**Single-rotor flying robot for control research**

**Who needs it, and why**
- University flight laboratories teach and test control on aircraft with as few actuators as possible.
- They order one at a time, and expect to repair it themselves between flights.

**Goals**
- Controlled hover and position flight with one moving part, the driven propeller.
- Heading need not be held.
- Attitude is worked out on board. Position arrives by 2.4 GHz radio, 50 times a second.
- The propeller stops on a radio command and on loss of signal.

**Targets**
- Flying mass: 217 g.
- Full thrust: 3.8 N.
- Hover: 35 W at 11.1 V, for 0.12 h, with a fifth of the charge left.
- Fits a carrying case of 550 x 350 x 120 mm inside, ready to fly.
- Blades stay off the mat at any lean up to 30°.
- A 0.3 m drop onto the mat breaks nothing.
- A hard landing, taken as 70 N upward on any outer point round the propeller, breaks only parts that cost under €1.

**Must fit**
- The laboratories' lithium packs: 11.1 V, 480 mAh, 43 g, 50 x 30 x 15 mm. Some are up to 53 mm long.
- The arena's cameras: three reflective balls of 25 mm, with no two spacings within 10 mm of each other.

**Environment**
- Indoors, still air, 15 to 30 °C, over a foam mat.

**Volume and price**
- Three a year.
- Price aim €2,500 each, with at most €300 a year spent on tooling for this product alone.

**Maker**
- A prototype workshop for light sheet metal and plastics, with one technician who assembles by hand.
- It can't cut carbon-fibre sheet or ready-made sandwich panel.

**Design reasoning**

**Steering with one propeller**

One propeller gives one command, its thrust. On the centre of mass it could only climb or sink; vanes in its wash would steer, but they are more moving parts. So I set the propeller off centre and let its reaction torque spin the whole craft. The gyroscopic moment of that spin balances the off-centre thrust, and varying the thrust once a turn steers. I expect 22 to 24 rad/s, with the spin axis leaning 19 to 24° from the motor's, to be confirmed in flight.

The spin needs an axis of clearly greatest inertia. A straight bar with the motor at one end and the rest at the other fits the case, but its two largest inertias are equal. A Y separates them. The motor sits 150 mm from the fork, the battery 150 mm and the electronics 173 mm, at 120° and 170° from the motor arm. With those groups as points of 40, 60 and 45 g, the inertias are about 0.8, 2.3 and 3.1 g m². With the frame and rods added, the centre of mass lies 168 mm from the motor's axis. Everything spins together, so no wire needs a slip ring.

**Propeller and motor**

217 g weighs 2.13 N; at a 22° lean the propeller must give 2.3 N. An 8 x 4.5 inch propeller does that at 600 rad/s on 0.04 N m, and gives 3.8 N at 770 rad/s. A 6 inch one saves room, but ideal hover power rises as 1/diameter, so 35 W becomes 47 W. Four fifths of the pack's 5.3 Wh then lasts 0.09 h, which misses the target.

Full thrust takes 0.04 x (770/600)² = 0.066 N m. A stock 2204 outrunner gives 6.8 mN m per ampere, so 9.7 A does it without a gearbox; the controller holds the winding to 10 A. The motor's own bearings carry the thrust. The propeller nut has a left-hand thread, so the clockwise propeller draws it tight.

**A stiff frame without carbon plate**

The workshop can't cut carbon, so each arm is a sandwich: two 0.3 mm skins of 7075 aluminium on 6.4 mm of rigid foam. A 24 mm arm has EI = 71,000 x 23.6 x 0.3 x 6.7²/2 = 11.3 N m². A solid 1 mm aluminium plate of about the same mass has 0.14. Full thrust bends the motor arm by 0.12 mm over the 102 mm to the fork's edge.

The three arms meet in one layer, between two fork plates of the same sandwich. One fork plate would be lighter, but would load its bond in peel. Seven nylon M3 screws squeeze the epoxy. Their sleeves dowel the layers and end 0.3 mm below the top face, so the screws press on the plates first. The price of bonding is that a broken arm means a new frame. Buyers expect to make repairs between flights, so they must still be asked whether a spare frame will do.

Skins are laser-cut, brushed and anodised, and end 0.2 mm inside the core's edge so that no foil stands proud. Cores are routed, with shallow open cells along their straight edges and 1.2 mm lands behind the skins. Screw sleeves are turned: nylon under nylon screws, aluminium under steel ones.

**Keeping the blades off the mat**

With only the motor pad under it, the craft would touch its blades down at 23° of lean. Two stock 6 x 4 mm carbon tubes solve this. Their tips reach 119, 132 and 142 mm from the motor's axis, against a blade radius of 101.5 mm. A hoop would guard all round, but weighs more at the far end of the craft.

The 360 mm long rod runs under the motor pad to a socket under the battery arm. The 248 mm cross rod passes 1 mm below it. A 202 mm brace of 6 x 5 mm tube joins the ends of the two rear arms.

**Choosing what breaks**

The rods lie in shallow printed seats under 80 N cable ties. Lifting the cross rod's longer end pulls its far tie, which gives at 80 x 40.5/113.5 = 28.5 N. That twists the motor arm with 28.5 N x 131 mm = 3.7 N m. I estimate 3.2 MPa of shear in its core, which is the denser 200 kg/m³ foam and should bear 5. A tie of about 125 N would therefore put the arm at risk before itself.

70 N under the long rod's front tip bends the tube with 9.7 N m, or 570 MPa, against about 1,200. Its saddle then pushes on the motor pad with 70 x 360/222 = 113 N, and the arm's skins see 220 MPa at the fork's edge, under half their yield.

**Printed, bent and bought pieces**

A mould for one saddle would use up the tooling money, so saddles, collars, stops and edge guards are printed in ABS. The cage over the flight controller is one blank of 1.5 mm 5052 aluminium, laser-cut and bent, and carries the top ball. The other balls sit on the long rod and the brace. Motor, propeller, tubes, radio and plugs are stock.

**Battery, boards and leads**

Spin throws the pack outward with 0.043 x 0.114 x 24² = 2.8 N, against a printed stop. The bay is 54.7 mm long, and a foam cushion takes up what shorter packs leave. A strap holds the pack down.

The power module sits on the battery arm, between the fork and the pack. The motor controller sits on the motor arm, in the propeller's wash. Both lie on 2 mm foam, because the skins conduct. Leads cross the fork's tips on printed edge guards. The throttle lead has two-pole plugs and the leads that carry 5 V have four, so it can't be swapped with them.

**Assembly and service**

The lower fork is laid up on its sleeves, then the three arms, then the upper fork, and the stack is screwed together. Motor, rods, boards, cage and leads follow, then the battery. The propeller goes on last, after the kill command has been tested. The cross rod is changed by cutting its two ties. The long rod lies above it, so it comes off second, once its own tie is cut.

**Check against the brief**

- One moving part: met; only the rotor with its propeller turns on the frame.
- 217 g: missed. With wires and epoxy I expect about 248 g. Before release the frame must lose 31 g, which costs strength, and still pass the 70 N landing, or the buyer must accept the mass, power and flight time that remain. The model still has the heavier frame, with none of those 31 g taken out.
- 3.8 N: to be tested, at 770 rad/s. The 9.7 A leaves out the motor's own drag, so the 10 A limit may have to rise.
- 35 W: missed. At 248 g hover takes 35 x (248/217)^1.5 = 43 W.
- 0.12 h with a fifth left: missed, at 0.10 h. This and the power can come right only with the mass: at 217 g, 0.8 x 5.3/35 = 0.12 h, with nothing to spare, so the 35 W must then be measured in hover.
- Case: met, at 491 x 301 x 104 mm in 550 x 350 x 120.
- Blades clear at 30° of lean: met; the worst direction allows just over 60°.
- 0.3 m drop: to be tested. I estimate 25 N on a tip against the tie's 28.5 N, which is a thin margin. If the tie gives, the seats must stand further apart.
- 70 N landing: to be tested. By calculation the long rod survives and the cross rod loses a tie. Whether the freed rod then hits the blades has to be worked out first.
- Packs of 50 to 53 mm: met, in the 54.7 mm bay.
- Balls: met, with spacings of 101, 209 and 230 mm, at least 20 apart against 10.
- Attitude worked out on board, position flight on 50 Hz radio data, and the stop by radio or on loss of signal: to be tested with the firmware.
- Price and tooling: not costed; both must be before release, against €2,500 and €300 a year. Printing, laser cutting and stock units serve it, with no moulds or dies.

Weak spots: hover at 248 g needs 0.046 N m, just under the motor's rated 0.048. The motor controller relies on the wash for cooling, so its temperature must be measured on the first run, and judged for a 30 °C room. The foam's strengths are handbook values. A flat wall met between the long rod's front tip and the cross rod's shorter end can still reach the blades; that gap needs another rod, or the buyer must be asked to fly clear of the walls.

design.py (build123d, millimetres) builds the pieces and their assembly, and ends with product, the parts list, where each made piece names the folder of its shop programs. Part 1 of 2:

FILE: design.py
"""A flying robot with one moving part. The origin lies on the floor under the motor; the motor arm points along +y."""
from math import acos, atan2, cos, degrees, hypot, pi, radians, sin

from build123d import *


# ---- Layout
MOTOR_REACH, BATTERY_REACH, ELECTRONICS_REACH = 150, 150, 173  # from the centre of the fork
BATTERY_ANGLE, ELECTRONICS_ANGLE = 30, 100  # 120 and 170 degrees from the motor arm
SKIN = 0.3
CORE = 6.4  # rigid PMI foam of 150 kg/m3, and of 200 in the motor arm
PLATE = CORE + 2 * SKIN
SETBACK = 0.2  # the deburred skins end behind the core's edge, so that no foil stands out at hands, ties and tape
CELL_PITCH, CELL_D, CELL_DEPTH, CELL_HEIGHT = 4.8, 6, 0.8, 4  # the open cells that rib the core's edge, between two lands that back the skins
ROD_D, GUARD_WALL, BRACE_WALL = 6, 1, 0.5  # stock carbon tubes
BALL_D = 25
ROD_GAP = 1.5  # the long rod stands off the arms, so that it can flex and ties pass over it
LONG_DROP = ROD_GAP + ROD_D / 2
CROSS_GAP = 1  # between the guard rods, so that the cross rod doesn't lever on the long one
CROSS_DROP = LONG_DROP + ROD_D + CROSS_GAP
UNDER = BALL_D / 2 + LONG_DROP  # the arms' underside: the ball on the long rod touches the floor
TOP = UNDER + PLATE
FORK_TOP, FORK_UNDER = TOP + PLATE, UNDER - PLATE
MASS_CENTRE = (33.5, 165)

# Each arm's and rod's own frame has x along it.
MOTOR_ARM = Location((0, 0, 0), 90)
FORK = Location((0, MOTOR_REACH, 0))
MOTOR_LEG = FORK * Rot(Z=-90)
BATTERY_ARM = FORK * Rot(Z=BATTERY_ANGLE)
ELECTRONICS_ARM = FORK * Rot(Z=ELECTRONICS_ANGLE)

# ---- Plates: half outlines as (along, half width, corner radius)
HALF = 12
MOTOR_OUTLINE = [(-25, 26, 6), (15, 29, 6), (23, HALF, 10), (MOTOR_REACH + 7, HALF, 3)]
BATTERY_PAD_HALF, BATTERY_WAIST = 23, 10
BATTERY_OUTLINE = [(17, HALF, 3), (58, HALF, 20), (68, BATTERY_WAIST, 20), (106, BATTERY_WAIST, 15), (125, BATTERY_PAD_HALF, 12), (184, BATTERY_PAD_HALF, 4)]
ELECTRONICS_OUTLINE = [(21, HALF, 3), (122, HALF, 10), (132, 30, 5), (230, 30, 5)]
FORK_LEGS = [(-90, 48), (BATTERY_ANGLE, 62), (ELECTRONICS_ANGLE, 68)]  # direction, length
FORK_TIP_R, FORK_CROTCH_R = 7, 4
MOTOR_LEG_SCREWS, BATTERY_LEG_SCREWS, ELECTRONICS_LEG_SCREWS = (0, 32), (24, 39, 54), (28, 61)
FORK_SCREWS = [*(MOTOR_LEG * Pos(x, 0) for x in MOTOR_LEG_SCREWS), *(BATTERY_ARM * Pos(x, 0) for x in BATTERY_LEG_SCREWS),
               *(ELECTRONICS_ARM * Pos(x, 0) for x in ELECTRONICS_LEG_SCREWS)]
SLEEVE_HOLE, SLEEVE_D, SLEEVE_BORE = 5, 4.8, 3.2  # bonded sleeves dowel the plates and keep screws from crushing the core
FLANGE_D, FLANGE = 7, 0.5
FORK_SQUEEZE, DOWEL_LEAD_IN = 0.3, 0.5  # the fork's sleeves end under its top face, so that the screws squeeze the plates
M3_CLEAR, M3_WASHER = 3.4, 0.5
LEAD_IN = 0.3
FORK_TIPS = [FORK * Rot(Z=angle) * Pos(length, 0, FORK_TOP) for angle, length in FORK_LEGS]
EDGE_LIP, EDGE_LAP, EDGE_WALL, EDGE_SKIRT, EDGE_PLAY = 0.65, 2.5, 1, 1.5, 0.15  # guards on the fork's tips, where the leads leave its top skin

# ---- Guard rods and brace
# Each rod lies in shallow seats under 80 N ties, which give before a saddle or the motor arm does; a guard rod is changed by cutting them.
#   From 40 to 63 N sideways the rod rolls out of its seat, with 220 N at most on an ear and its sleeve, and 13 MPa in the saddle's beam.
# Long rod: a 70 N blow under its tip puts 570 MPa on a tube that bears 1200, 113 N on its saddle, 43 N on its clamp and 2.6 MPa on the core;
#   from above, its tie gives at 49 N.
LONG_ROD = Location((0, 42, UNDER - LONG_DROP), 59)
LONG_FROM, LONG_LENGTH, LONG_BALL, LONG_TIE = -176, 360, 86, -38  # so that both its holes lie well inside the pad
CROSS_ROD = Location((0, -20, UNDER - CROSS_DROP), -17.5)
CROSS_FROM, CROSS_LENGTH, CROSS_TIES = -137, 248, (-21, 17)
SOCKET_AF, SOCKET_FROM, SOCKET_TO = 2 * LONG_DROP, -2, 26  # the brace's socket on the outer battery stop
BRACE = BATTERY_ARM * Location((180, 18, TOP + SOCKET_AF / 2), 115)
BRACE_FROM, BRACE_LENGTH, BRACE_BALL, BRACE_TIE = 8, 202, 120, 200
ROD_SEAT = 6.3  # bores that the rods pass
TIE_WIDTH, TIE_THICK, TIE_HEAD, TIE_HEAD_HEIGHT, TIE_TAIL = 2.5, 1, 4.5, 3.8, 4
SADDLE_LENGTH, SADDLE_LIP, SADDLE_WAIST, SADDLE_FLARE = 9, 1.8, 5, 0.3
CHANNEL_WIDTH, CHANNEL_DEPTH, CHANNEL_PITCH = 3, 1.4, 8  # the rods' ties run in closed channels, and touch no skin
ROD_SADDLES = [LONG_ROD * Pos(X=LONG_TIE), BRACE * Pos(X=BRACE_TIE) * Rot(X=180)]
SADDLE_WIDTH, PEG_D, PEG_HOLE, PEG_PROUD, PEG_BEND = 13.4, 5.2, 5.4, 1.2, 1  # two hollow pegs dowel each of these saddles, and line its tie's holes
PEGS, PEG_TOP = [(0, side * CHANNEL_PITCH / 2) for side in (-1, 1)], LONG_DROP + PLATE + PEG_PROUD
BEAM_WIDTH, BEAM_DEPTH, TUNNEL_BEND = 9, 7, 2  # the cross rod's two seats stand on one beam
EAR_D, EAR_THICK, EAR_REACH, EAR_SQUEEZE = 10, 5, 9.5, 0.1  # its ears are screwed down on sleeves, which end just inside them
TUNNEL = CROSS_DROP - EAR_THICK
GUARD_SCREWS = [CROSS_ROD * Pos(x, EAR_REACH, -CROSS_ROD.position.Z) for x in CROSS_TIES]
COLLAR_D, COLLAR_LENGTH, COLLAR_PLAY = 8.4, 4, 0.1  # bonded collars stop the guard rods lengthwise, at 200 N
COLLAR_OFF = (SADDLE_LENGTH + COLLAR_LENGTH) / 2 + COLLAR_PLAY
COLLARS = [LONG_ROD * Pos(X=LONG_TIE + COLLAR_OFF), CROSS_ROD * Pos(X=CROSS_TIES[0] + COLLAR_OFF), CROSS_ROD * Pos(X=CROSS_TIES[1] - COLLAR_OFF)]
CLAMP_SCREW = BATTERY_ARM * Pos(99, 0)
CLAMP_WALL, CLAMP_WIDTH, CLAMP_FLOOR, NUT_POCKET = 1.6, 10, 4, 5.8
BALL_FLAT, BALL_BORE = 11.8, 5.8  # the soft balls grip their rods
TAPE_WIDTH, TAPE_THICK, TAPE_ROOM = 19, 0.3, 2.2
TAPES = [MOTOR_LEG * Pos(18.8, 0, FORK_UNDER), ELECTRONICS_ARM * Pos(44.5, 0, FORK_UNDER)]

# ---- Motor: a stock outrunner of size 2204, 12 slots and 14 poles, 1400 rpm/V (6.8 mN m/A), 0.17 ohm. Heights count from the base's underside.
MOTOR = MOTOR_ARM * Pos(0, 0, TOP)
MOTOR_HOLES = [(r * cos(radians(a)), r * sin(radians(a))) for r, a in ((8, 45), (9.5, 135), (8, 225), (9.5, 315))]  # M3 on the 16 x 19 cross
MOTOR_RELIEF, PLATE_VENT = 8, 4.2  # the cooling air leaves through the plate
BASE_D, BASE_FOOT_D, BASE_HEIGHT, BASE_FLOOR, BASE_WALL = 27.5, 25, 8, 3.5, 1
WINDOWS, WINDOW_R, WINDOW_WIDTH, WINDOW_RUN, NOTCH_WIDTH = 4, 9, 5, 3, 6  # cooling windows and the leads' way out
TUBE_D, TUBE_TOP, SHAFT_D, SHAFT_PLAY, SHAFT_FROM = 9, 19, 3, 0.05, -2.2
STATOR_Z, STATOR_D, STACK, TEETH, SHOE, SLOT_MOUTH = 9.5, 22, 4, 12, 0.8, 1.4
COIL_FROM, COIL_WIDTH, COIL_BUILD = 5.9, 3, 1.4
RING_D, RING_BORE, RING_Z, RING_HEIGHT = 27.9, 22.7, 8.6, 6.6  # the bore lies on the magnets
RING_TOP = RING_Z + RING_HEIGHT
BELL_RIM, BELL_CROWN, BELL_HUB_D, CEILING_D, CEILING = 0.5, 21.5, 12, 10, TUBE_TOP + SHAFT_PLAY
VENTS, VENT_D, VENT_R = 6, 5, 9.2
PROP_SEAT, PROP_HUB, PROP_BORE, STUD_TOP = 23, 7, 5, 36.5  # the usual 5 mm propeller seat with an M5 nut
PILOT_D, STUD_PITCH, THREAD_FROM = 4.96, 0.8, 28
CLIP_D, CLIP_THICK = 6, 1.1  # the E-clip with its washer
NUT_D, NUT_HEIGHT, NUT_SKIRT, NUT_TIP_R = 10.5, 15.5, 3, 2.6
NUT_THREAD, NUT_DRILL, NUT_DRILLED, TOMMY_D, TOMMY_Z = 8, 4.2, 9.4, 2, 12.4
PROP_PITCH, PROP_ANGLE = 114, -20  # 8 x 4.5 inch, clockwise from above
BLADE = [(4, 7, 3.6, 20), (14, 10.5, 2.4, 36), (28, 17, 1.7, 33), (45, 21.5, 1.5, 90), (65, 20, 1.2, 90), (85, 14.5, 0.9, 90), (96, 9, 0.7, 90), (101.5, 3, 0.4, 90)]  # radius, chord, thickness, steepest angle
AEROFOIL = [(-0.5, 0), (-0.42, 0.5), (-0.15, 0.85), (0.2, 0.65), (0.5, 0)], [(0.5, 0), (0.2, -0.05), (-0.15, -0.15), (-0.42, -0.25), (-0.5, 0)]

# ---- Battery
BATTERY_SIZE, BATTERY_PAD, CELLS = (50, 30, 15), 1, 3
BATTERY_TOP = BATTERY_PAD + BATTERY_SIZE[2]
STRAP_AT, STRAP_WIDTH, STRAP_THICK = 143, 20, 1.2
INNER_THICK, OUTER_THICK, STOP_HALF, STOP_PITCH = 6, 7.6, 9, 11
INNER_GAP, OUTER_GAP, CUSHION = 4.5, 0.2, 5  # the bay takes packs to 53 long, and a foam cushion pushes them to the outer stop
STOP_HOLE, STOP_PEG, M2_CLEAR, M2_WASHER = 4.5, 4.2, 2.4, 0.8  # pegs locate the stops and keep the screws from crushing the core
INNER_STOP, OUTER_STOP = (BATTERY_ARM * Pos(BATTERY_REACH + side * (BATTERY_SIZE[0] / 2 + gap + thick / 2), 0)
                          for side, gap, thick in ((-1, INNER_GAP, INNER_THICK), (1, OUTER_GAP, OUTER_THICK)))
STOP_SCREWS = [stop * Pos(0, side * STOP_PITCH / 2) for stop in (INNER_STOP, OUTER_STOP) for side in (-1, 1)]
POWER_PLUG = BATTERY_ARM * Location((108.5, 3, TOP + 10.5), 131) * Rot(Y=-24)
POWER_SOCKET_LENGTH, POWER_PLUG_LENGTH, POWER_PLUG_DEPTH, POWER_PITCH = 16, 14, 6, 3.2  # two 2 mm gold contacts in a keyed housing
POWER_SOCKET_SECTION, POWER_PLUG_SECTION, PLUG_GRIP = (7.8, 4.8), (6.6, 3.6), 0.04  # plugs hold by friction
BATTERY_END, BALANCE_SIZE, BALANCE_LOOP, BALANCE_PITCH = BATTERY_REACH - BATTERY_SIZE[0] / 2, (7.5, 12.3, 4.1), 3.5, 2.5
BALANCE_PLUG = BATTERY_ARM * Pos(BATTERY_END, 18, TOP + BALANCE_SIZE[1] / 2) * Rot(X=90)  # JST XH, folded back beside the pack

# ---- Boards: length, width, thickness; sockets and wire holes in the board's own coordinates
BOARD_R, BOARD_PAD, SHRINK = 2, 2, 0.3  # foam pads keep the solder joints off the conducting skins
POWER_D, PHASE_D, SIGNAL_D = 1.8, 1.5, 0.9  # 20, 22 and 28 AWG in silicone
SLEEVED = TOP + BOARD_PAD + SHRINK
DRIVER_SIZE, DRIVER_AT, DRIVER_ROOM, DRIVER_TIES = (35, 25, 1.2), 75.5, 7.2, (-4, 6.5)
DRIVER = MOTOR_ARM * Pos(DRIVER_AT, 0, SLEEVED)
# Signal sockets are Hirose DF13: (x, y, turn, poles). The throttle lead has two poles, so that it can't change places with a lead that carries 5 V.
SIGNAL_POLES, THROTTLE_POLES = 4, 2
DRIVER_PHASES, DRIVER_SUPPLY, DRIVER_SOCKET = [(-15.3, y) for y in (7.9, 0, -7.9)], [(15, -9), (15, -5)], (13.8, 6.75, 90, THROTTLE_POLES)
MODULE_SIZE, MODULE_AT, MODULE_ROOM, MODULE_TIE, INPUT_TIE = (28, 18, 1.2), 79, 6.1, -6.5, 14
MODULE = BATTERY_ARM * Pos(MODULE_AT, 0, SLEEVED)
MODULE_OUT, MODULE_IN, MODULE_SOCKET = [(-11.7, -6.5), (-11.7, -2.8)], [(11.7, -6.5), (11.7, -2.8)], (7.2, 2.8, 90, SIGNAL_POLES)
WIRE_HOLE = 1.15
# The shrink sleeves cover every pad, and close down on the leads at one end: (along the board, height inside)
NECK_ROOM, WINDOW_PLAY = MODULE_SIZE[2] + POWER_D, 0.8
DRIVER_SLEEVE = [(-19, NECK_ROOM), (-14, NECK_ROOM), (-9, DRIVER_ROOM), (18.5, DRIVER_ROOM)]
MODULE_SLEEVE = [(-13.5, MODULE_ROOM), (9.5, MODULE_ROOM), (12.2, NECK_ROOM), (16, NECK_ROOM)]
STANDOFF = 14
COMPUTER_SIZE, COMPUTER_PITCH, BOARD_HOLE = (50, 36, 1.6), 30, 3.2  # the 30 mm square of flight controllers
CAGE = ELECTRONICS_ARM * Pos(ELECTRONICS_REACH - 2, 0)  # the radio behind it brings the group's centre to its reach
COMPUTER = CAGE * Pos(0, 0, TOP + STANDOFF)
COMPUTER_SOCKETS = [(-20.5, -5.6, 270, SIGNAL_POLES), (-20.5, 5.6, 270, THROTTLE_POLES), (20.5, 0, 90, SIGNAL_POLES)]  # power, throttle, radio
RADIO_SIZE, RADIO_PITCH, RADIO_SOCKET = (25, 33, 1.6), 24, (-9, 0, 90, SIGNAL_POLES)
RADIO_POST = ELECTRONICS_ARM * Pos(213, 2)
RADIO = RADIO_POST * Pos(0, 0, TOP + STANDOFF)
STANDOFFS = [*(CAGE * Pos(x * COMPUTER_PITCH / 2, y * COMPUTER_PITCH / 2) for x in (-1, 1) for y in (-1, 1)), *(RADIO_POST * Pos(0, y * RADIO_PITCH / 2) for y in (-1, 1))]
SOCKET_SIZE, PLUG_SIZE, PLUG_SEAT, PIN_PITCH = (3.2, 3.4, 4.8), (1.2, 2.4, 4.2), 1.6, 1.25  # Hirose DF13; each pole adds a pitch to the length
SOCKETS = [(board * Location((x, y, size[2]), turn), poles) for board, size, (x, y, turn, poles) in (
    *((COMPUTER, COMPUTER_SIZE, s) for s in COMPUTER_SOCKETS), (MODULE, MODULE_SIZE, MODULE_SOCKET), (DRIVER, DRIVER_SIZE, DRIVER_SOCKET), (RADIO, RADIO_SIZE, RADIO_SOCKET))]
SIGNAL_SOCKETS, THROTTLE_SOCKETS = ([place for place, poles in SOCKETS if poles == kind] for kind in (SIGNAL_POLES, THROTTLE_POLES))
BULLET_D, BULLET_LENGTH, BULLET_AT, BULLET_ROW = 4, 18, 38, (7, 3, -1)
HARNESS_TIE = 90

# ---- Cage: four arched legs of one blank
CAGE_SHEET, CAGE_R, CAGE_HEIGHT, CAGE_ARCH, CAGE_STRIP, CAGE_CROWN_D, CAGE_SPREAD = 1.52, 43, 46, 34, 3.5, 12, 38
FOOT_WIDTH, FOOT_RISE, FOOT_BEND, FOOT_TOE, FOOT_HOLE_R = 7, 7, 1.6, 31, 35
CAGE_LEGS = (CAGE_SPREAD, 180 - CAGE_SPREAD, 180 + CAGE_SPREAD, -CAGE_SPREAD)
CAGE_SCREWS = [CAGE * Rot(Z=a) * Pos(FOOT_HOLE_R, 0) for a in CAGE_LEGS]
POST_FOOT, POST_NECK_D, POST_NECK = 3, 8, 10
POST_STUD_D, POST_STUD, POST_THREAD = 4, 7, 8  # the markers' usual M4 stud, and M3 in the foot

FLOOR = (Align.CENTER, Align.CENTER, Align.MIN)
HANG = (Align.CENTER, Align.CENTER, Align.MAX)


def within(frame, place):
    """Where a place lies in a frame, as (x, y)."""
    p = (frame.inverse() * place).position
    return round(p.X, 3), round(p.Y, 3)


def holes(frame, places, d):
    return [(*within(frame, place), d) for place in places]


def leg_tip(angle, length):
    return [(*within(Location(), Rot(Z=angle) * Pos(length, side * HALF)), FORK_TIP_R) for side in (-1, 1)]


def crotch(first, second):
    half = (second - first) % 360 / 2
    return (*within(Location(), Rot(Z=first + half) * Pos(HALF / sin(radians(half)), 0)), FORK_CROTCH_R if half < 80 else 60)


def both_sides(half):
    return [(x, -y, r) for x, y, r in half] + half[::-1]


# Each plate: its corners (x, y, radius) and its holes (x, y, diameter).
MOTOR_PLATE = both_sides(MOTOR_OUTLINE), [
    (0, 0, MOTOR_RELIEF), *holes(Location(), PolarLocations(WINDOW_R, WINDOWS), PLATE_VENT),
    *((x, y, SLEEVE_HOLE) for x, y in MOTOR_HOLES), *holes(MOTOR_ARM, [*FORK_SCREWS[:2], *GUARD_SCREWS], SLEEVE_HOLE),
    *holes(MOTOR_ARM, [ROD_SADDLES[0] * Pos(*peg) for peg in PEGS], PEG_HOLE)]
BATTERY_PLATE = both_sides(BATTERY_OUTLINE), [*holes(BATTERY_ARM, [*FORK_SCREWS[2:5], CLAMP_SCREW], SLEEVE_HOLE), *holes(BATTERY_ARM, STOP_SCREWS, STOP_HOLE)]
ELECTRONICS_PLATE = both_sides(ELECTRONICS_OUTLINE), [
    *holes(ELECTRONICS_ARM, [*FORK_SCREWS[5:], *STANDOFFS, *CAGE_SCREWS], SLEEVE_HOLE),
    *holes(ELECTRONICS_ARM, [ROD_SADDLES[1] * Pos(*peg) for peg in PEGS], PEG_HOLE)]
FORK_PLATE = [corner for k, leg in enumerate(FORK_LEGS) for corner in (*leg_tip(*leg), crotch(leg[0], FORK_LEGS[(k + 1) % 3][0]))], holes(FORK, FORK_SCREWS, SLEEVE_HOLE)


# ---- Frame
def layer(plate, thickness, setback=0):
    """A sandwich plate's outline and holes."""
    corners, drilled = plate
    with BuildPart() as part:
        with BuildSketch() as outline:
            Polygon(*[(x, y) for x, y, _ in corners], align=None)
            for x, y, r in corners:
                fillet(outline.vertices().sort_by_distance((x, y, 0))[0], r)
            if setback:
                offset(amount=-setback)
        extrude(amount=thickness)
        for x, y, d in drilled:
            with Locations((x, y, thickness)):
                Hole(d / 2)
    return part.part


def skin(plate):
    return layer(plate, SKIN, SETBACK)


def cell_rows(blank):
    """The open cells stand in a row along each straight edge: its first cell's middle, its way, with the plate on the right, and its count."""
    face, rows = blank.faces().sort_by(Axis.Z)[0], []
    for edge in face.outer_wire().edges().filter_by(GeomType.LINE):
        count, along = int(edge.length / CELL_PITCH), edge % 0
        out = Vector(0, 0, 1).cross(along)
        if face.is_inside(edge @ 0.5 + out * CELL_DEPTH):
            along, out = -along, -out
        if count:
            rows.append((edge @ 0.5 - along * (count - 1) / 2 * CELL_PITCH + out * (CELL_D / 2 - CELL_DEPTH), along, count))
    return rows


def core(plate):
    blank = layer(plate, CORE)
    with BuildPart() as part:
        add(blank)
        with Locations([first + along * k * CELL_PITCH + Vector(0, 0, CORE / 2) for first, along, count in cell_rows(blank) for k in range(count)]):
            Cylinder(CELL_D / 2, CELL_HEIGHT, mode=Mode.SUBTRACT)
    return part.part


def make_motor_arm_skin():
    return skin(MOTOR_PLATE)


def make_motor_arm_core():
    return core(MOTOR_PLATE)


def make_battery_arm_skin():
    return skin(BATTERY_PLATE)


def make_battery_arm_core():
    return core(BATTERY_PLATE)


def make_electronics_arm_skin():
    return skin(ELECTRONICS_PLATE)


def make_electronics_arm_core():
    return core(ELECTRONICS_PLATE)


def make_fork_skin():
    return skin(FORK_PLATE)


def make_fork_core():
    return core(FORK_PLATE)


def sleeve(length, lead_in=LEAD_IN):
    with BuildPart() as part:
        Cylinder(SLEEVE_D / 2, length, align=HANG)
        chamfer(part.edges().sort_by(Axis.Z)[0], lead_in)
        Cylinder(FLANGE_D / 2, FLANGE, align=FLOOR)
        with Locations((0, 0, FLANGE)):
            Hole(SLEEVE_BORE / 2)
    return part.part


def make_fork_sleeve():
    """Stands up from the lowest skin as a dowel for all that is laid on it."""
    return sleeve(3 * PLATE - FORK_SQUEEZE, DOWEL_LEAD_IN)


def make_arm_sleeve():
    return sleeve(PLATE)


def make_motor_sleeve():
    """Aluminium, which bears a steel screw's preload beside the warm motor."""
    return sleeve(PLATE)


def make_guard_sleeve():
    """Aluminium: it dowels an ear of the guard saddle, and leads its loads into both skins."""
    return sleeve(PLATE + EAR_THICK - EAR_SQUEEZE)


def fork_tip(grow):
    """The end of one of the fork's legs, with its tip at the origin."""
    with BuildSketch() as outline:
        with Locations((-2 * FORK_TIP_R, 0)):
            RectangleRounded(4 * FORK_TIP_R + 2 * grow, 2 * (HALF + grow), FORK_TIP_R + grow)
    return outline.sketch


def make_edge_guard():
    """Covers the top skin's edge round a tip of the fork; the leads lie on it."""
    with BuildPart() as part:
        extrude(Pos(Z=-EDGE_SKIRT) * fork_tip(EDGE_PLAY + EDGE_WALL), amount=EDGE_SKIRT + EDGE_LIP)
        extrude(fork_tip(-EDGE_LAP), amount=EDGE_SKIRT, both=True, mode=Mode.SUBTRACT)
        chamfer(part.edges().group_by(Axis.Z)[-1], LEAD_IN)
        extrude(fork_tip(EDGE_PLAY), amount=-EDGE_SKIRT, mode=Mode.SUBTRACT)
        split(bisect_by=Plane.YZ.offset(-FORK_TIP_R))
    return part.part


# ---- Rods and what holds them
def rod(length, wall):
    with BuildPart() as part:
        with BuildSketch(Plane.YZ):
            Circle(ROD_D / 2)
            Circle(ROD_D / 2 - wall, mode=Mode.SUBTRACT)
        extrude(amount=length)
    return part.part


def make_long_rod():
    return rod(LONG_LENGTH, GUARD_WALL)


def make_cross_rod():
    return rod(CROSS_LENGTH, GUARD_WALL)


def make_brace():
    return rod(BRACE_LENGTH, BRACE_WALL)


def seat():
    """The rod's room in a saddle. It flares toward both ends, so that a bending rod rocks in it and doesn't prise."""
    r, end = ROD_D / 2, SADDLE_LENGTH / 2
    with BuildPart() as part:
        with BuildSketch(Plane.XZ):
            Polygon((end, 0), (-end, 0), (-end, -r - SADDLE_FLARE), (-SADDLE_WAIST / 2, -r), (SADDLE_WAIST / 2, -r), (end, -r - SADDLE_FLARE), align=None)
        revolve(axis=Axis.X)
    return part.part


def rod_loop(top, bend):
    """What a rod's tie is drawn round: the rod, the saddle's lips, and two bends at the top of its channel."""
    half = (CHANNEL_PITCH - CHANNEL_DEPTH) / 2
    return [(0, 0, ROD_D / 2), (half, SADDLE_LIP, 0), (half - bend, top - bend, bend), (bend - half, top - bend, bend), (-half, SADDLE_LIP, 0)]


PEG_LOOP, TUNNEL_LOOP = rod_loop(PEG_TOP, PEG_BEND), rod_loop(TUNNEL, TUNNEL_BEND)


def make_rod_saddle():
    """For the long rod and for the brace. The tie runs up one peg, over their ends clear of the skin, and down the other."""
    with BuildPart() as part:
        with BuildSketch(Plane.XY.offset(SADDLE_LIP)):
            RectangleRounded(SADDLE_LENGTH, SADDLE_WIDTH, 2)
        extrude(amount=LONG_DROP - SADDLE_LIP)
        with BuildSketch(Plane.XY.offset(LONG_DROP)):
            with Locations(PEGS):
                Circle(PEG_D / 2)
        extrude(amount=PLATE + PEG_PROUD)
        chamfer(part.edges().group_by(Axis.Z)[-1], LEAD_IN)
        add([seat(), band(PEG_LOOP, CHANNEL_WIDTH, CHANNEL_DEPTH)], mode=Mode.SUBTRACT)
    return part.part


def make_guard_saddle():
    """Stands the cross rod off the motor pad, so that it passes under the long rod. Each tie runs through a tunnel behind its seat."""
    first, last = CROSS_TIES
    with BuildPart() as part:
        with BuildSketch(Plane.XY.offset(CROSS_DROP)):
            with Locations(((first + last) / 2, 0)):
                Rectangle(last - first, BEAM_WIDTH)
        extrude(amount=-BEAM_DEPTH)
        with BuildSketch(Plane.XY.offset(CROSS_DROP)):
            with Locations([(x, 0) for x in CROSS_TIES]):
                Rectangle(SADDLE_LENGTH, BEAM_WIDTH)
        extrude(amount=SADDLE_LIP - CROSS_DROP)
        with BuildSketch(Plane.XY.offset(CROSS_DROP)):
            with Locations([(x, EAR_REACH) for x in CROSS_TIES]):
                Rectangle(SADDLE_LENGTH, EAR_REACH, align=(Align.CENTER, Align.MAX))
                Circle(EAR_D / 2)
        extrude(amount=-EAR_THICK)
        with Locations([(x, EAR_REACH, CROSS_DROP) for x in CROSS_TIES]):
            CounterSinkHole(SLEEVE_HOLE / 2, SLEEVE_HOLE / 2 + LEAD_IN, counter_sink_angle=90)
        with Locations([(x, 0) for x in CROSS_TIES]):
            add([seat(), band(TUNNEL_LOOP, CHANNEL_WIDTH, CHANNEL_DEPTH)], mode=Mode.SUBTRACT)
        with Locations([(x, side * BEAM_WIDTH / 2, TUNNEL) for x in CROSS_TIES for side in (-1, 1)]):
            Box(CHANNEL_WIDTH, CHANNEL_DEPTH, TUNNEL, align=HANG, mode=Mode.SUBTRACT)  # the tunnels' mouths
    return part.part


def make_rod_collar():
    with BuildPart() as part:
        Cylinder(COLLAR_D / 2, COLLAR_LENGTH)
        with Locations((0, 0, COLLAR_LENGTH / 2)):
            CounterSinkHole(ROD_SEAT / 2, ROD_SEAT / 2 + LEAD_IN, counter_sink_angle=90)
    return part.part


CLAMP = LONG_ROD * Pos(LONG_FROM + LONG_LENGTH, 0)
CLAMP_HOLE = within(CLAMP, CLAMP_SCREW)


def make_rod_clamp():
    """A socket for the long rod's end, under the battery arm. Its end wall takes a nose-first landing, and the rod's collar keeps the end in it."""
    side, ear = ROD_SEAT / 2 + CLAMP_WALL, FLANGE_D / 2 + 1
    with BuildPart() as part:
        with BuildSketch(Plane.XY.offset(LONG_DROP)):
            with Locations((-CLAMP_WIDTH, -side)):
                RectangleRounded(CLAMP_WIDTH + CLAMP_WALL, 2 * side, 1, align=Align.MIN)
            with Locations((CLAMP_HOLE[0], 0)):
                Rectangle(2 * ear, CLAMP_HOLE[1], align=(Align.CENTER, Align.MIN))
            with Locations(CLAMP_HOLE):
                Circle(ear)
        extrude(amount=-LONG_DROP - side)
        with BuildSketch(Plane.XY.offset(LONG_DROP - CLAMP_FLOOR)):
            with Locations(CLAMP_HOLE):
                RegularPolygon(NUT_POCKET / 2, 6, major_radius=False)
        extrude(amount=-ROD_D, mode=Mode.SUBTRACT)
        with Locations(Location((-CLAMP_WIDTH, 0, 0), (0, -90, 0))):
            CounterSinkHole(ROD_SEAT / 2, ROD_SEAT / 2 + LEAD_IN, CLAMP_WIDTH, counter_sink_angle=90)
        with Locations((*CLAMP_HOLE, LONG_DROP)):
            Hole(M3_CLEAR / 2)
    return part.part


def make_rod_ball():
    """A motion-capture marker, sold with its retroreflective skin on a soft core."""
    with BuildPart() as part:
        Sphere(BALL_D / 2)
        Box(BALL_D, BALL_D, 2 * BALL_FLAT, mode=Mode.INTERSECT)
        with Locations((0, 0, BALL_FLAT)):
            Hole(BALL_BORE / 2)
    return part.part


def make_cage_ball():
    with BuildPart() as part:
        Sphere(BALL_D / 2)
        split(bisect_by=Plane.XY.offset(-BALL_FLAT))
        with Locations((0, 0, -BALL_FLAT)):
            Cylinder(POST_STUD_D / 2, POST_STUD + 1, align=FLOOR, mode=Mode.SUBTRACT)
    return part.part


# ---- Battery seat
def make_inner_stop():
    with BuildPart() as part:
        with BuildSketch():
            RectangleRounded(INNER_THICK, 2 * STOP_HALF, 1)
        extrude(amount=SOCKET_AF)
        with Locations((0, -STOP_PITCH / 2), (0, STOP_PITCH / 2)):
            Cylinder(STOP_PEG / 2, PLATE, align=HANG)
            Cylinder(M2_CLEAR / 2, 4 * PLATE, mode=Mode.SUBTRACT)
    return part.part


def make_outer_stop():
    x, y = within(OUTER_STOP, BRACE)
    along = Vector(*within(OUTER_STOP, BRACE * Pos(1, 0))) - Vector(x, y)
    mouth = Plane(Vector(x, y, SOCKET_AF / 2) + along * SOCKET_TO, x_dir=(0, 0, 1), z_dir=along)
    with BuildPart() as part:
        with BuildSketch(mouth):
            RegularPolygon(SOCKET_AF / 2, 8, major_radius=False, rotation=22.5)
        extrude(amount=SOCKET_FROM - SOCKET_TO)
        fillet(part.edges().filter_by(mouth), 0.7)
        with BuildSketch():
            with Locations((0, -STOP_HALF)):
                RectangleRounded(OUTER_THICK, STOP_HALF + y + 2, 2, align=(Align.CENTER, Align.MIN))
        extrude(amount=SOCKET_AF)
        with Locations(mouth):
            CounterSinkHole(ROD_SEAT / 2, ROD_SEAT / 2 + LEAD_IN, SOCKET_TO - BRACE_FROM, counter_sink_angle=90)
        with Locations((0, -STOP_PITCH / 2), (0, STOP_PITCH / 2)):
            Cylinder(STOP_PEG / 2, PLATE, align=HANG)
            Cylinder(M2_CLEAR / 2, 4 * PLATE, mode=Mode.SUBTRACT)
    return part.part


PAD_SIZES = {"battery": (BATTERY_SIZE[0] - 2, BATTERY_SIZE[1]), "cushion": (SOCKET_AF - BATTERY_PAD, 2 * STOP_HALF - 2),
             "driver": (DRIVER_SIZE[0], 2 * HALF - 2), "module": MODULE_SIZE[:2]}


def pad(kind, thickness):
    with BuildPart() as part:
        with BuildSketch():
            RectangleRounded(*PAD_SIZES[kind], BOARD_R)
        extrude(amount=thickness)
    return part.part


def make_battery_pad():
    return pad("battery", BATTERY_PAD)


def make_battery_cushion():
    return pad("cushion", CUSHION)


def make_driver_pad():
    return pad("driver", BOARD_PAD)


def make_module_pad():
    return pad("module", BOARD_PAD)


def make_battery():
    """Three pouch cells in one wrap."""
    length, width, height = BATTERY_SIZE
    with BuildPart() as part:
        with BuildSketch(Plane.YZ):
            with Locations([(0, (k + 0.5) * height / CELLS) for k in range(CELLS)]):
                RectangleRounded(width, height / CELLS, 1.5)
        extrude(amount=length / 2, both=True)
    return part.part


# ---- Cage
def make_cage():
    t, flat = CAGE_SHEET, CAGE_R - CAGE_SHEET - CAGE_ARCH
    with BuildPart() as part:
        with Locations((0, 0, CAGE_HEIGHT)):
            Cylinder(CAGE_CROWN_D / 2, t, align=HANG)
        for angle in CAGE_LEGS:
            upright = Plane(origin=(0, 0, 0), x_dir=(cos(radians(angle)), sin(radians(angle)), 0), z_dir=(sin(radians(angle)), -cos(radians(angle)), 0))
            with BuildSketch(upright):
                with BuildLine():
                    spring = CAGE_HEIGHT - t - CAGE_ARCH
                    Polyline((flat, CAGE_HEIGHT), (CAGE_CROWN_D / 4, CAGE_HEIGHT), (CAGE_CROWN_D / 4, CAGE_HEIGHT - t), (flat, CAGE_HEIGHT - t))
                    RadiusArc((flat, CAGE_HEIGHT - t), (CAGE_R - t, spring), CAGE_ARCH)
                    Polyline((CAGE_R - t, spring), (CAGE_R - t, FOOT_RISE), (CAGE_R, FOOT_RISE), (CAGE_R, spring))
                    RadiusArc((flat, CAGE_HEIGHT), (CAGE_R, spring), CAGE_ARCH + t)
                make_face()
            extrude(amount=CAGE_STRIP / 2, both=True)
            with BuildSketch(upright) as foot:
                Polygon((FOOT_TOE, 0), (CAGE_R, 0), (CAGE_R, FOOT_RISE), (CAGE_R - t, FOOT_RISE), (CAGE_R - t, t), (FOOT_TOE, t), align=None)
                fillet(foot.vertices().sort_by_distance((CAGE_R - t, t, 0))[0], FOOT_BEND)
                fillet(foot.vertices().sort_by_distance((CAGE_R, 0, 0))[0], FOOT_BEND + t)
            extrude(amount=FOOT_WIDTH / 2, both=True)
            with Locations(Rot(Z=angle) * Pos(FOOT_HOLE_R, 0)):
                Cylinder(M3_CLEAR / 2, t, align=FLOOR, mode=Mode.SUBTRACT)
        with Locations((0, 0, CAGE_HEIGHT)):
            Hole(M3_CLEAR / 2)
    return part.part


def drilled_hole(d, depth, thread=0, thread_depth=0):
    """Half the section of a blind hole that runs up from z = 0 and ends in the drill's point."""
    mouth = [(thread / 2, 0), (thread / 2, thread_depth), (d / 2, thread_depth)] if thread else [(d / 2, 0)]
    return [(0, 0), *mouth, (d / 2, depth), (0, depth + 0.3 * d)]


def make_ball_post():
    with BuildPart() as part:
        Cylinder(POST_STUD_D / 2, POST_NECK + POST_STUD, align=FLOOR)
        chamfer(part.edges().sort_by(Axis.Z)[-1], LEAD_IN)
        Cylinder(POST_NECK_D / 2, POST_NECK, align=FLOOR)
        Cylinder(CAGE_CROWN_D / 2, POST_FOOT, align=FLOOR)
        Cylinder(3 / 2, POST_THREAD, align=FLOOR, mode=Mode.SUBTRACT)
    return part.part


# ---- Motor: one bought unit, drawn as far as it shows through its vents
def make_motor_base():
    """With its bearing tube and the two ball bearings in it."""
    bore = SHAFT_D / 2 + SHAFT_PLAY
    with BuildPart() as part:
        with BuildSketch(Plane.XZ):
            Polygon((bore, 0), (BASE_FOOT_D / 2, 0), (BASE_D / 2, BASE_FLOOR - 1), (BASE_D / 2, BASE_HEIGHT), (BASE_D / 2 - BASE_WALL, BASE_HEIGHT),
                    (BASE_D / 2 - BASE_WALL, BASE_FLOOR), (TUBE_D / 2, BASE_FLOOR), (TUBE_D / 2, TUBE_TOP), (bore, TUBE_TOP), align=None)
        revolve(axis=Axis.Z)
        with BuildSketch():
            with PolarLocations(WINDOW_R, WINDOWS):
                SlotCenterToCenter(WINDOW_RUN, WINDOW_WIDTH, rotation=90)
            with Locations(MOTOR_HOLES):
                Circle(3 / 2)
        extrude(amount=BASE_FLOOR, mode=Mode.SUBTRACT)
        with Locations((BASE_D / 2, 0, BASE_FLOOR)):
            Box(NOTCH_WIDTH, NOTCH_WIDTH, BASE_HEIGHT, align=FLOOR, mode=Mode.SUBTRACT)
    return part.part


def make_stator():
    """The stack with its twelve wound teeth."""
    with BuildPart() as part:
        with BuildSketch():
            Circle(STATOR_D / 2)
            Circle(STATOR_D / 2 - SHOE, mode=Mode.SUBTRACT)
            with PolarLocations(STATOR_D / 2, TEETH, start_angle=180 / TEETH):
                Rectangle(4 * SHOE, SLOT_MOUTH, mode=Mode.SUBTRACT)
            Circle(COIL_FROM + SHOE)
            Circle(TUBE_D / 2, mode=Mode.SUBTRACT)
        extrude(amount=STACK / 2, both=True)
        for k in range(TEETH):
            with BuildSketch(Plane.YZ.rotated((0, 0, k * 360 / TEETH)).offset(COIL_FROM)):
                RectangleRounded(COIL_WIDTH, STACK + 2 * COIL_BUILD, 1)
            extrude(amount=(STATOR_D - SHOE) / 2 - COIL_FROM)
    return part.part


def tube(outside, bore, length):
    with BuildPart() as part:
        Cylinder(outside / 2, length, align=FLOOR)
        Cylinder(bore / 2, length, align=FLOOR, mode=Mode.SUBTRACT)
    return part.part


def make_flux_ring():
    """With its fourteen magnets."""
    return tube(RING_D, RING_BORE, RING_HEIGHT)


def make_bell():
    """The rotor's vented cone with the propeller's seat and stud, and the shaft, which a clip holds under the base."""
    with BuildPart() as part:
        with BuildSketch(Plane.XZ):
            Polygon((0, SHAFT_FROM), (SHAFT_D / 2, SHAFT_FROM), (SHAFT_D / 2, CEILING), (CEILING_D / 2, CEILING), (BASE_FOOT_D / 2, RING_TOP),
                    (RING_D / 2, RING_TOP), (RING_D / 2, RING_TOP + BELL_RIM), (BELL_HUB_D / 2, BELL_CROWN), (BELL_HUB_D / 2, PROP_SEAT), (PILOT_D / 2, PROP_SEAT),
                    (PILOT_D / 2, THREAD_FROM), (PROP_BORE / 2, THREAD_FROM), (PROP_BORE / 2, STUD_TOP - 0.5), (PROP_BORE / 2 - 0.5, STUD_TOP), (0, STUD_TOP), align=None)
        revolve(axis=Axis.Z)
        with PolarLocations(VENT_R, VENTS):
            Cylinder(VENT_D / 2, PROP_SEAT, align=FLOOR, mode=Mode.SUBTRACT)
        with Locations((0, 0, -SHAFT_PLAY)):
            Cylinder(CLIP_D / 2, CLIP_THICK, align=HANG)
    return part.part


def make_propeller():
    with BuildPart() as part:
        for radius, chord, thick, steepest in BLADE:
            twist = min(degrees(atan2(PROP_PITCH, 2 * pi * radius)), steepest)
            with BuildSketch(Plane((radius, 0, PROP_HUB / 2 - thick / 3), x_dir=(0, cos(radians(twist)), -sin(radians(twist))), z_dir=(1, 0, 0))):
                with BuildLine():
                    for side in AEROFOIL:
                        Spline([(x * chord, y * thick) for x, y in side])
                make_face()
        blade = loft()
        add(blade, rotation=(0, 0, 180))
        Cylinder(BELL_HUB_D / 2, PROP_HUB, align=FLOOR)
        with Locations((0, 0, PROP_HUB)):
            Hole(PROP_BORE / 2)
    return part.part


NUT_FLANK = (NUT_D / 2, NUT_SKIRT), (NUT_TIP_R, NUT_HEIGHT - 1.4), 25  # from, to, radius
NUT_NOSE = NUT_FLANK[1], (0, NUT_HEIGHT), 3.2


def make_propeller_nut():
    """Its thread is left-handed, so that the clockwise propeller draws it tight. It is turned by a pin through its cross hole."""
    with BuildPart() as part:
        with BuildSketch(Plane.XZ):
            with BuildLine():
                Polyline((0, NUT_HEIGHT), (0, 0), (NUT_D / 2, 0), NUT_FLANK[0])
                for start, end, radius in (NUT_FLANK, NUT_NOSE):
                    RadiusArc(start, end, -radius)
            make_face()
            Polygon(*drilled_hole(NUT_DRILL, NUT_DRILLED, PROP_BORE, NUT_THREAD), align=None, mode=Mode.SUBTRACT)
        revolve(axis=Axis.Z)
        with Locations((0, 0, TOMMY_Z)):
            Cylinder(TOMMY_D / 2, NUT_D, rotation=(0, 90, 0), mode=Mode.SUBTRACT)
    return part.part


# ---- Boards and plugs
def board(size, drilled, d):
    with BuildPart() as part:
        with BuildSketch():
            RectangleRounded(*size[:2], BOARD_R)
            with Locations(drilled):
                Circle(d / 2, mode=Mode.SUBTRACT)
        extrude(amount=size[2])
    return part.part


def make_flight_controller():
    return board(COMPUTER_SIZE, [within(CAGE, place) for place in STANDOFFS[:4]], BOARD_HOLE)


def make_motor_controller():
    return board(DRIVER_SIZE, DRIVER_PHASES + DRIVER_SUPPLY, WIRE_HOLE)


def make_power_module():
    return board(MODULE_SIZE, MODULE_IN + MODULE_OUT, WIRE_HOLE)


def make_radio():
    with BuildPart() as part:
        add(board(RADIO_SIZE, [within(RADIO_POST, place) for place in STANDOFFS[4:]], BOARD_HOLE))
        with Locations((2.5, 0, RADIO_SIZE[2])):
            Box(16, 15, 2.5, align=FLOOR)  # screening can
        with Locations((-7, -13, RADIO_SIZE[2])):
            Box(2, 1.3, 0.8, align=FLOOR)  # lamp
        with Locations((9.5, 12, RADIO_SIZE[2])):
            Box(2, 6.5, 1.2, align=FLOOR)  # chip aerial
    return part.part


def df13_socket(poles):
    with BuildPart() as part:
        Box(SOCKET_SIZE[0] + poles * PIN_PITCH, *SOCKET_SIZE[1:], align=FLOOR)
        with Locations((0, 0, PLUG_SEAT)):
            Box(PLUG_SIZE[0] + poles * PIN_PITCH - PLUG_GRIP, PLUG_SIZE[1] - PLUG_GRIP, PLUG_SIZE[2], align=FLOOR, mode=Mode.SUBTRACT)
            with Locations((0, PLUG_SIZE[1] / 2)):
                Box(2, 1, PLUG_SIZE[2], align=FLOOR, mode=Mode.SUBTRACT)  # keyway
    return part.part


def df13_plug(poles):
    with BuildPart() as part:
        Box(PLUG_SIZE[0] + poles * PIN_PITCH, *PLUG_SIZE[1:], align=FLOOR)
        with Locations((0, PLUG_SIZE[1] / 2)):
            Box(1.8, 0.9, PLUG_SIZE[2], align=FLOOR)  # key
    return part.part


def make_signal_socket():
    return df13_socket(SIGNAL_POLES)


def make_signal_plug():
    return df13_plug(SIGNAL_POLES)


def make_throttle_socket():
    return df13_socket(THROTTLE_POLES)


def make_throttle_plug():
    return df13_plug(THROTTLE_POLES)


def keyed(length, width, height, key, pocket=None):
    """A plug's housing along x, with its upper edges chamfered so that it fits one way only."""
    section = lambda w, h: [(-w / 2, -h / 2), (w / 2, -h / 2), (w / 2, h / 2 - key), (w / 2 - key, h / 2), (key - w / 2, h / 2), (-w / 2, h / 2 - key)]
    with BuildPart() as part:
        with BuildSketch(Plane.YZ):
            Polygon(*section(width, height), align=None)
        extrude(amount=length)
        if pocket:
            with BuildSketch(Plane.YZ.offset(length)):
                Polygon(*section(*pocket), align=None)
            extrude(amount=-POWER_PLUG_DEPTH, mode=Mode.SUBTRACT)
    return part.part


def make_battery_socket():
    return keyed(POWER_SOCKET_LENGTH, *POWER_SOCKET_SECTION, 0.6, pocket=[size - PLUG_GRIP for size in POWER_PLUG_SECTION])


def make_battery_plug():
    return keyed(POWER_PLUG_LENGTH, *POWER_PLUG_SECTION, 0.6)


def make_balance_plug():
    return keyed(*BALANCE_SIZE, 0.8)


def make_bullet_plug():
    with BuildPart() as part:
        Cylinder(BULLET_D / 2, BULLET_LENGTH, rotation=(0, 90, 0))
        chamfer(part.edges().filter_by(GeomType.CIRCLE), 2, 0.9)
    return part.part


# ---- Ties, tape, strap and shrink sleeves
def taut(round_things, grow):
    """The area within a band that is drawn taut round circles (y, z, radius), listed anticlockwise."""
    ways = [atan2(b[1] - a[1], b[0] - a[0]) - acos((a[2] - b[2]) / hypot(b[0] - a[0], b[1] - a[1])) for a, b in zip(round_things, round_things[1:] + round_things[:1])]
    on = lambda c, way: (c[0] + (c[2] + grow) * cos(way), c[1] + (c[2] + grow) * sin(way))
    edges = []
    for k, circle in enumerate(round_things):
        turn = (ways[k] - ways[k - 1]) % (2 * pi)
        if circle[2] + grow:
            edges.append(Edge.make_three_point_arc(on(circle, ways[k - 1]), on(circle, ways[k] - turn / 2), on(circle, ways[k])))
        edges.append(Edge.make_line(on(circle, ways[k]), on(round_things[(k + 1) % len(round_things)], ways[k])))
    return Plane.YZ * Face(Wire(edges))


def band(round_things, width, thick):
    with BuildPart() as part:
        extrude(taut(round_things, thick), amount=width / 2, both=True)
        extrude(taut(round_things, 0), amount=width, both=True, mode=Mode.SUBTRACT)
    return part.part


def around(half, low, high):
    """A plate's section as four sharp corners, from the upper left to the upper right."""
    return [(-half, high, 0), (-half, low, 0), (half, low, 0), (half, high, 0)]


def tie(round_things, head, tail=0):
    """head: where the lock sits on it, as (y, z, the way it points); tail: the stub that is left standing."""
    with BuildPart() as part:
        extrude(taut(round_things, TIE_THICK), amount=TIE_WIDTH / 2, both=True)
        with Locations(Location((0, *head[:2]), (head[2] - 90, 0, 0))):
            Box(TIE_HEAD, TIE_HEAD, TIE_HEAD_HEIGHT, align=FLOOR)
            Box(TIE_WIDTH, TIE_THICK, TIE_HEAD_HEIGHT + tail, align=FLOOR)
        extrude(taut(round_things, 0), amount=TIE_HEAD, both=True, mode=Mode.SUBTRACT)
    return part.part


def on_rod(way):
    """A lock that lies on the rod."""
    r = ROD_D / 2 + TIE_THICK / 2
    return r * cos(radians(way)), r * sin(radians(way)), way


def make_rod_tie():
    return tie(PEG_LOOP, (2, PEG_TOP + TIE_THICK, 65), TIE_TAIL)


def make_guard_tie():
    return tie(TUNNEL_LOOP, on_rod(-15))


def make_corner_tie():
    return tie(TUNNEL_LOOP, on_rod(195), TIE_TAIL)


def make_brace_tie():
    return tie(PEG_LOOP, on_rod(-30), TIE_TAIL)


def make_lead_tie():
    """Binds the bullet plugs to the motor arm, and passes clear over the long rod."""
    r = BULLET_D / 2
    return tie([*around(HALF, 0, PLATE), (BULLET_ROW[0], PLATE + r, r), (BULLET_ROW[-1], PLATE + r, r)], (HALF + 0.1, PLATE / 2, 0))


def make_harness_tie():
    return tie([*around(HALF, 0, PLATE), (6, PLATE + 1, 0.6), (-7, PLATE + 1, 0.6)], (8.5, PLATE + 1.1, 80))


def sleeved(size, room, grow=0.0, lift=0.0):
    """The section of a board with its parts, from the upper left round to the top."""
    half = size[1] / 2
    return [(y, z + lift, r + grow) for y, z, r in [*around(half, 0, size[2]), (half - 2, room - 1.5, 1.5), (2 - half, room - 1.5, 1.5)]]


def shrink_sleeve(size, rows, socket):
    """A window is cut in its top for the signal plug."""
    x, y, turn, poles = socket
    with BuildPart() as part:
        for grow, mode in ((SHRINK, Mode.ADD), (0, Mode.SUBTRACT)):
            loft([Pos(X=along) * taut(sleeved(size, room), grow) for along, room in rows], ruled=True, mode=mode)
        with Locations(Location((x, y, size[2] + SOCKET_SIZE[2] - 1), turn)):
            Box(SOCKET_SIZE[0] + poles * PIN_PITCH + WINDOW_PLAY, SOCKET_SIZE[1] + WINDOW_PLAY, SOCKET_SIZE[2], align=FLOOR, mode=Mode.SUBTRACT)
    return part.part


def make_driver_sleeve():
    return shrink_sleeve(DRIVER_SIZE, DRIVER_SLEEVE, DRIVER_SOCKET)


def make_module_sleeve():
    return shrink_sleeve(MODULE_SIZE, MODULE_SLEEVE, MODULE_SOCKET)


def make_driver_tie():
    pack = sleeved(DRIVER_SIZE, DRIVER_ROOM, SHRINK, SLEEVED - UNDER)
    return tie([*pack[:2], (-HALF, 0, 0), (HALF, 0, 0), *pack[2:]], (HALF + 0.5, PLATE / 2, 0))


def module_tie(room, shoulders=False):
    left, _, _, right, *top = sleeved(MODULE_SIZE, room, SHRINK, SLEEVED - UNDER)
    return tie([*around(BATTERY_WAIST + 0.1, 0, PLATE), *([right, *top, left] if shoulders else top)], (BATTERY_WAIST + 0.2, PLATE / 2 + 1, 0))

def make_module_tie():
    return module_tie(MODULE_ROOM)


def make_input_tie():
    """Clamps the battery's leads in the sleeve's neck, so that a pull on the plug doesn't reach their solder joints."""
    return module_tie(NECK_ROOM, shoulders=True)


def make_tape():
    return band([*around(HALF, 0, 3 * PLATE), (HALF - 3.5, 3 * PLATE + TAPE_ROOM - 1, 1), (3.5 - HALF, 3 * PLATE + TAPE_ROOM - 1, 1)], TAPE_WIDTH, TAPE_THICK)


def make_strap():
    corner = BATTERY_SIZE[1] / 2 - 1.5
    with BuildPart() as part:
        add(band([*around(BATTERY_PAD_HALF, -PLATE, 0), (corner, BATTERY_TOP - 1.5, 1.5), (-corner, BATTERY_TOP - 1.5, 1.5)], STRAP_WIDTH, STRAP_THICK))
        with BuildSketch(Plane.XY.offset(BATTERY_TOP + STRAP_THICK)):
            RectangleRounded(STRAP_WIDTH, 2 * corner, 3)  # the end that overlaps
        extrude(amount=STRAP_THICK)
    return part.part


# ---- Standard parts
PAN_HEADS = {2: (4, 1.6), 3: (5.6, 2.4)}  # ISO 7045
M3_NUT_AF, M3_NUT_HEIGHT = 5.5, 2.4  # ISO 4032
LOCK_NUTS = {2: (4, 1.8, 2.8), 3: (5.5, 2.4, 4)}  # with a nylon insert: across flats, the hexagon's height, and the whole height


def pan_screw(d, length):
    across, high = PAN_HEADS[d]
    with BuildPart() as part:
        Cylinder(across / 2, high, align=FLOOR)
        fillet(part.edges().sort_by(Axis.Z)[-1], 0.55 * high)
        with Locations((0, 0, high)):
            for turn in (0, 90):
                Box(0.9 * d, 0.22 * d, 0.5 * high, rotation=(0, 0, turn), align=HANG, mode=Mode.SUBTRACT)
        Cylinder(d / 2, length, align=HANG)
    return part.part


def button_screw(length):
    """ISO 7380, M3."""
    with BuildPart() as part:
        Cylinder(5.7 / 2, 1.65, align=FLOOR)
        fillet(part.edges().sort_by(Axis.Z)[-1], 1.35)
        with BuildSketch(Plane.XY.offset(1.65)):
            RegularPolygon(1, 6, major_radius=False)
        extrude(amount=-1, mode=Mode.SUBTRACT)
        Cylinder(3 / 2, length, align=HANG)
    return part.part


def hexagon(across, d, height):
    with BuildPart() as part:
        with BuildSketch():
            RegularPolygon(across / 2, 6, major_radius=False)
            Circle(d / 2, mode=Mode.SUBTRACT)
        extrude(amount=height)
    return part.part


def lock_nut(d):
    across, flats, height = LOCK_NUTS[d]
    with BuildPart() as part:
        add(hexagon(across, d, flats))
        add(tube(across - 0.2, d, height))
    return part.part


# ---- Wiring
def wire(d, colour, *points):
    """points: (frame, x, y, z), or with the way (dx, dy, dz) that the wire runs there."""
    spots = [(frame * Pos(*p[:3])).position for frame, *p in points]
    through = []
    for k, (frame, *p) in enumerate(points):
        way = (frame * Pos(*p[3])).position - frame.position if len(p) > 3 else spots[k + 1] - spots[k - 1]
        through.append(["frame", [round(v, 2) for v in spots[k]], [round(v, 3) for v in way.normalized()]])
    return {"d": d, "finish": f"{colour} plastic", "through": through}


def pin(socket, number, way):
    """The top of a signal plug's contact, counted from 0."""
    place, poles = SOCKETS[socket]
    return place, (number - (poles - 1) / 2) * PIN_PITCH, 0, PLUG_SEAT + PLUG_SIZE[2], way


UP, DOWN, OUT, BACK = (0, 0, 1), (0, 0, -1), (1, 0, 0), (-1, 0, 0)
RED, BLACK, YELLOW, ORANGE = "#b02a38", "#1a1a1e", "#c8b028", "#c8643c"
PLUG_END = POWER_SOCKET_LENGTH + POWER_PLUG_LENGTH - POWER_PLUG_DEPTH


def battery_lead(k, colour):
    return wire(POWER_D, colour, (BATTERY_ARM, BATTERY_END, -12 + 3 * k, TOP + 12, BACK), (BATTERY_ARM, 116 + k, -8.5 + 3 * k, TOP + 12, (-1, 0.7, -0.2)),
                (POWER_PLUG, 0, (0.5 - k) * POWER_PITCH, 0, OUT))


def module_lead(k, colour):
    """Loops back under the plug, and lies flat on the board from the sleeve's mouth to its pad."""
    (x, y), z, side = MODULE_IN[k], MODULE_SIZE[2] + POWER_D / 2, (0.5 - k) * POWER_PITCH
    return wire(POWER_D, colour, (POWER_PLUG, PLUG_END, side, 0, OUT), (POWER_PLUG, PLUG_END + 5, side, 0, OUT), (POWER_PLUG, PLUG_END + 11.5 + side, -6.5, -1, (0, -1, -0.2)),
                (POWER_PLUG, PLUG_END + 2, -13 - side, -5, (-1, 0, -0.5)), (MODULE, 27 + side, 15, 2, (-0.1, -1, -0.4)), (MODULE, 27 + side, 1, -0.6, (0, -1, 0)),
                (MODULE, 21, -6 - side, 1, (-1, 0, 0.3)), (MODULE, MODULE_SLEEVE[-1][0], y, z, BACK), (MODULE, x, y, z, BACK))


def driver_lead(k, colour):
    """Like the signal leads, it comes onto the fork and leaves it over an edge guard."""
    z, guarded, aside = FORK_TOP + POWER_D / 2 + 0.1, FORK_TOP + EDGE_LIP + POWER_D / 2 + 0.1, 2 * k
    (x, y), lying = DRIVER_SUPPLY[k], DRIVER_SIZE[2] + POWER_D / 2
    return wire(POWER_D, colour, (MODULE, *MODULE_OUT[k], MODULE_SIZE[2] + 0.5, (-1, 0, 3)), (BATTERY_ARM, 59, -7.5 + aside, guarded + 1.2, BACK), (BATTERY_ARM, 44, -7.5 + aside, z, BACK),
                (BATTERY_ARM, 30.4 + aside, 0, z, (-0.5, 1, 0)), (BATTERY_ARM, 15, 9 + aside, z, (-1, 0.2, 0)), (MOTOR_LEG, 2, -5 - aside, z, OUT),
                (MOTOR_LEG, 28, 7.2 - aside, z, (1, 0.2, 0)), (MOTOR_LEG, 48, 7.2 - aside, guarded + 0.1, OUT), (DRIVER, x, y, lying, (-1, 0, -0.7)))


def sense_lead(k, colour):
    z, guarded, y = FORK_TOP + 0.6, FORK_TOP + EDGE_LIP + 0.6, 4.6 + k
    return wire(SIGNAL_D, colour, pin(3, k, UP), (BATTERY_ARM, 77, 3 + k, TOP + 13, BACK), (BATTERY_ARM, 56, y, guarded, BACK), (BATTERY_ARM, 32, y, z + 1.8, (-1, 0, 0.1)),
                (FORK * Rot(Z=(BATTERY_ANGLE + ELECTRONICS_ANGLE) / 2), 18 + k, 0, z + 2.2, (0, 1, 0)), (ELECTRONICS_ARM, 35, -y, z + 0.5, OUT),
                (ELECTRONICS_ARM, 68, -y, guarded, OUT), (ELECTRONICS_ARM, HARNESS_TIE, 0.6 - y, TOP + 0.9, OUT), (ELECTRONICS_ARM, 118, -y, TOP + 4, (1, 0, 0.5)),
                (ELECTRONICS_ARM, 143, -y, TOP + 28, OUT), pin(0, k, DOWN))


def throttle_lead(k, colour):
    """Ground is pole 1 and the pulse pole 2 at both ends; the pair makes half a twist as it leaves the cage."""
    z, guarded, y = FORK_TOP + 0.6, FORK_TOP + EDGE_LIP + 0.6, 5.6 - k
    return wire(SIGNAL_D, colour, pin(1, 1 - k, UP), (ELECTRONICS_ARM, 143, y + 2, TOP + 28 - 2 * k, BACK), (ELECTRONICS_ARM, 116, y + 2, TOP + 5, (-1, 0, -0.5)),
                (ELECTRONICS_ARM, HARNESS_TIE, y, TOP + 0.9, BACK), (ELECTRONICS_ARM, 68, y, guarded, BACK), (ELECTRONICS_ARM, 30, y + 1, z, BACK),
                (MOTOR_LEG, 6, -y - 4, z, OUT), (MOTOR_LEG, 34, -y - 2, z, OUT), (MOTOR_LEG, 55, -y - 1, TOP + 13, OUT), pin(4, 1 - k, DOWN))


def radio_lead(k, colour):
    return wire(SIGNAL_D, colour, pin(2, k, UP), (COMPUTER, 26.8, (k - 1.5) * PIN_PITCH + 1, 13.5, OUT), pin(5, k, DOWN))


def motor_lead(k):
    return wire(PHASE_D, BLACK, (MOTOR, 8.5, 1.7 * (1 - k), BASE_HEIGHT - 1, (1, 0, -0.5)), (MOTOR, BASE_D / 2 + 1, 1.7 * (1 - k), 5.3, (1, 0, -0.15)),
                (MOTOR, BULLET_AT - BULLET_LENGTH / 2, BULLET_ROW[k], BULLET_D / 2, OUT))


def phase_lead(k):
    (x, y), z = DRIVER_PHASES[k], DRIVER_SIZE[2] + PHASE_D / 2
    return wire(PHASE_D, BLACK, (MOTOR, BULLET_AT + BULLET_LENGTH / 2, BULLET_ROW[k], BULLET_D / 2, OUT), (DRIVER, DRIVER_SLEEVE[0][0] + 1, y, z, OUT), (DRIVER, x, y, z, OUT))


def balance_lead(k, colour):
    y = (k - 1.5) * BALANCE_PITCH
    return wire(SIGNAL_D, colour, (BALANCE_PLUG, 0, y, 2 * BALANCE_LOOP, BACK), (BALANCE_PLUG, -BALANCE_LOOP, y, BALANCE_LOOP, DOWN), (BALANCE_PLUG, 0, y, 0, OUT))


if __name__ == "__main__":
    motor_skin, battery_skin, electronics_skin, fork_skin, fork_core = make_motor_arm_skin(), make_battery_arm_skin(), make_electronics_arm_skin(), make_fork_skin(), make_fork_core()
    fork_sleeve, arm_sleeve, rod_ball, rod_saddle, driver_tie, tape = make_fork_sleeve(), make_arm_sleeve(), make_rod_ball(), make_rod_saddle(), make_driver_tie(), make_tape()
    guard_sleeve, guard_screw, guard_nut, rod_collar, edge_guard = make_guard_sleeve(), button_screw(20), lock_nut(3), make_rod_collar(), make_edge_guard()
    motor_screw, bullet = button_screw(12), make_bullet_plug()
    fork_screw, deck_screw, cage_screw, board_screw, stop_screw = pan_screw(3, 25), pan_screw(3, 14), pan_screw(3, 12), pan_screw(3, 8), pan_screw(2, 20)
    m3_nut, m2_nut, m3_washer, m2_washer, standoff = hexagon(M3_NUT_AF, 3, M3_NUT_HEIGHT), lock_nut(2), tube(7, 3.2, M3_WASHER), tube(6, 2.2, M2_WASHER), hexagon(5.5, 3, STANDOFF)
    signal_socket, signal_plug, motor_sleeve = make_signal_socket(), make_signal_plug(), make_motor_sleeve()
    throttle_socket, throttle_plug = make_throttle_socket(), make_throttle_plug()
    motor_screws = [MOTOR_ARM * Pos(x, y) for x, y in MOTOR_HOLES]
    upturned = Rot(X=180)
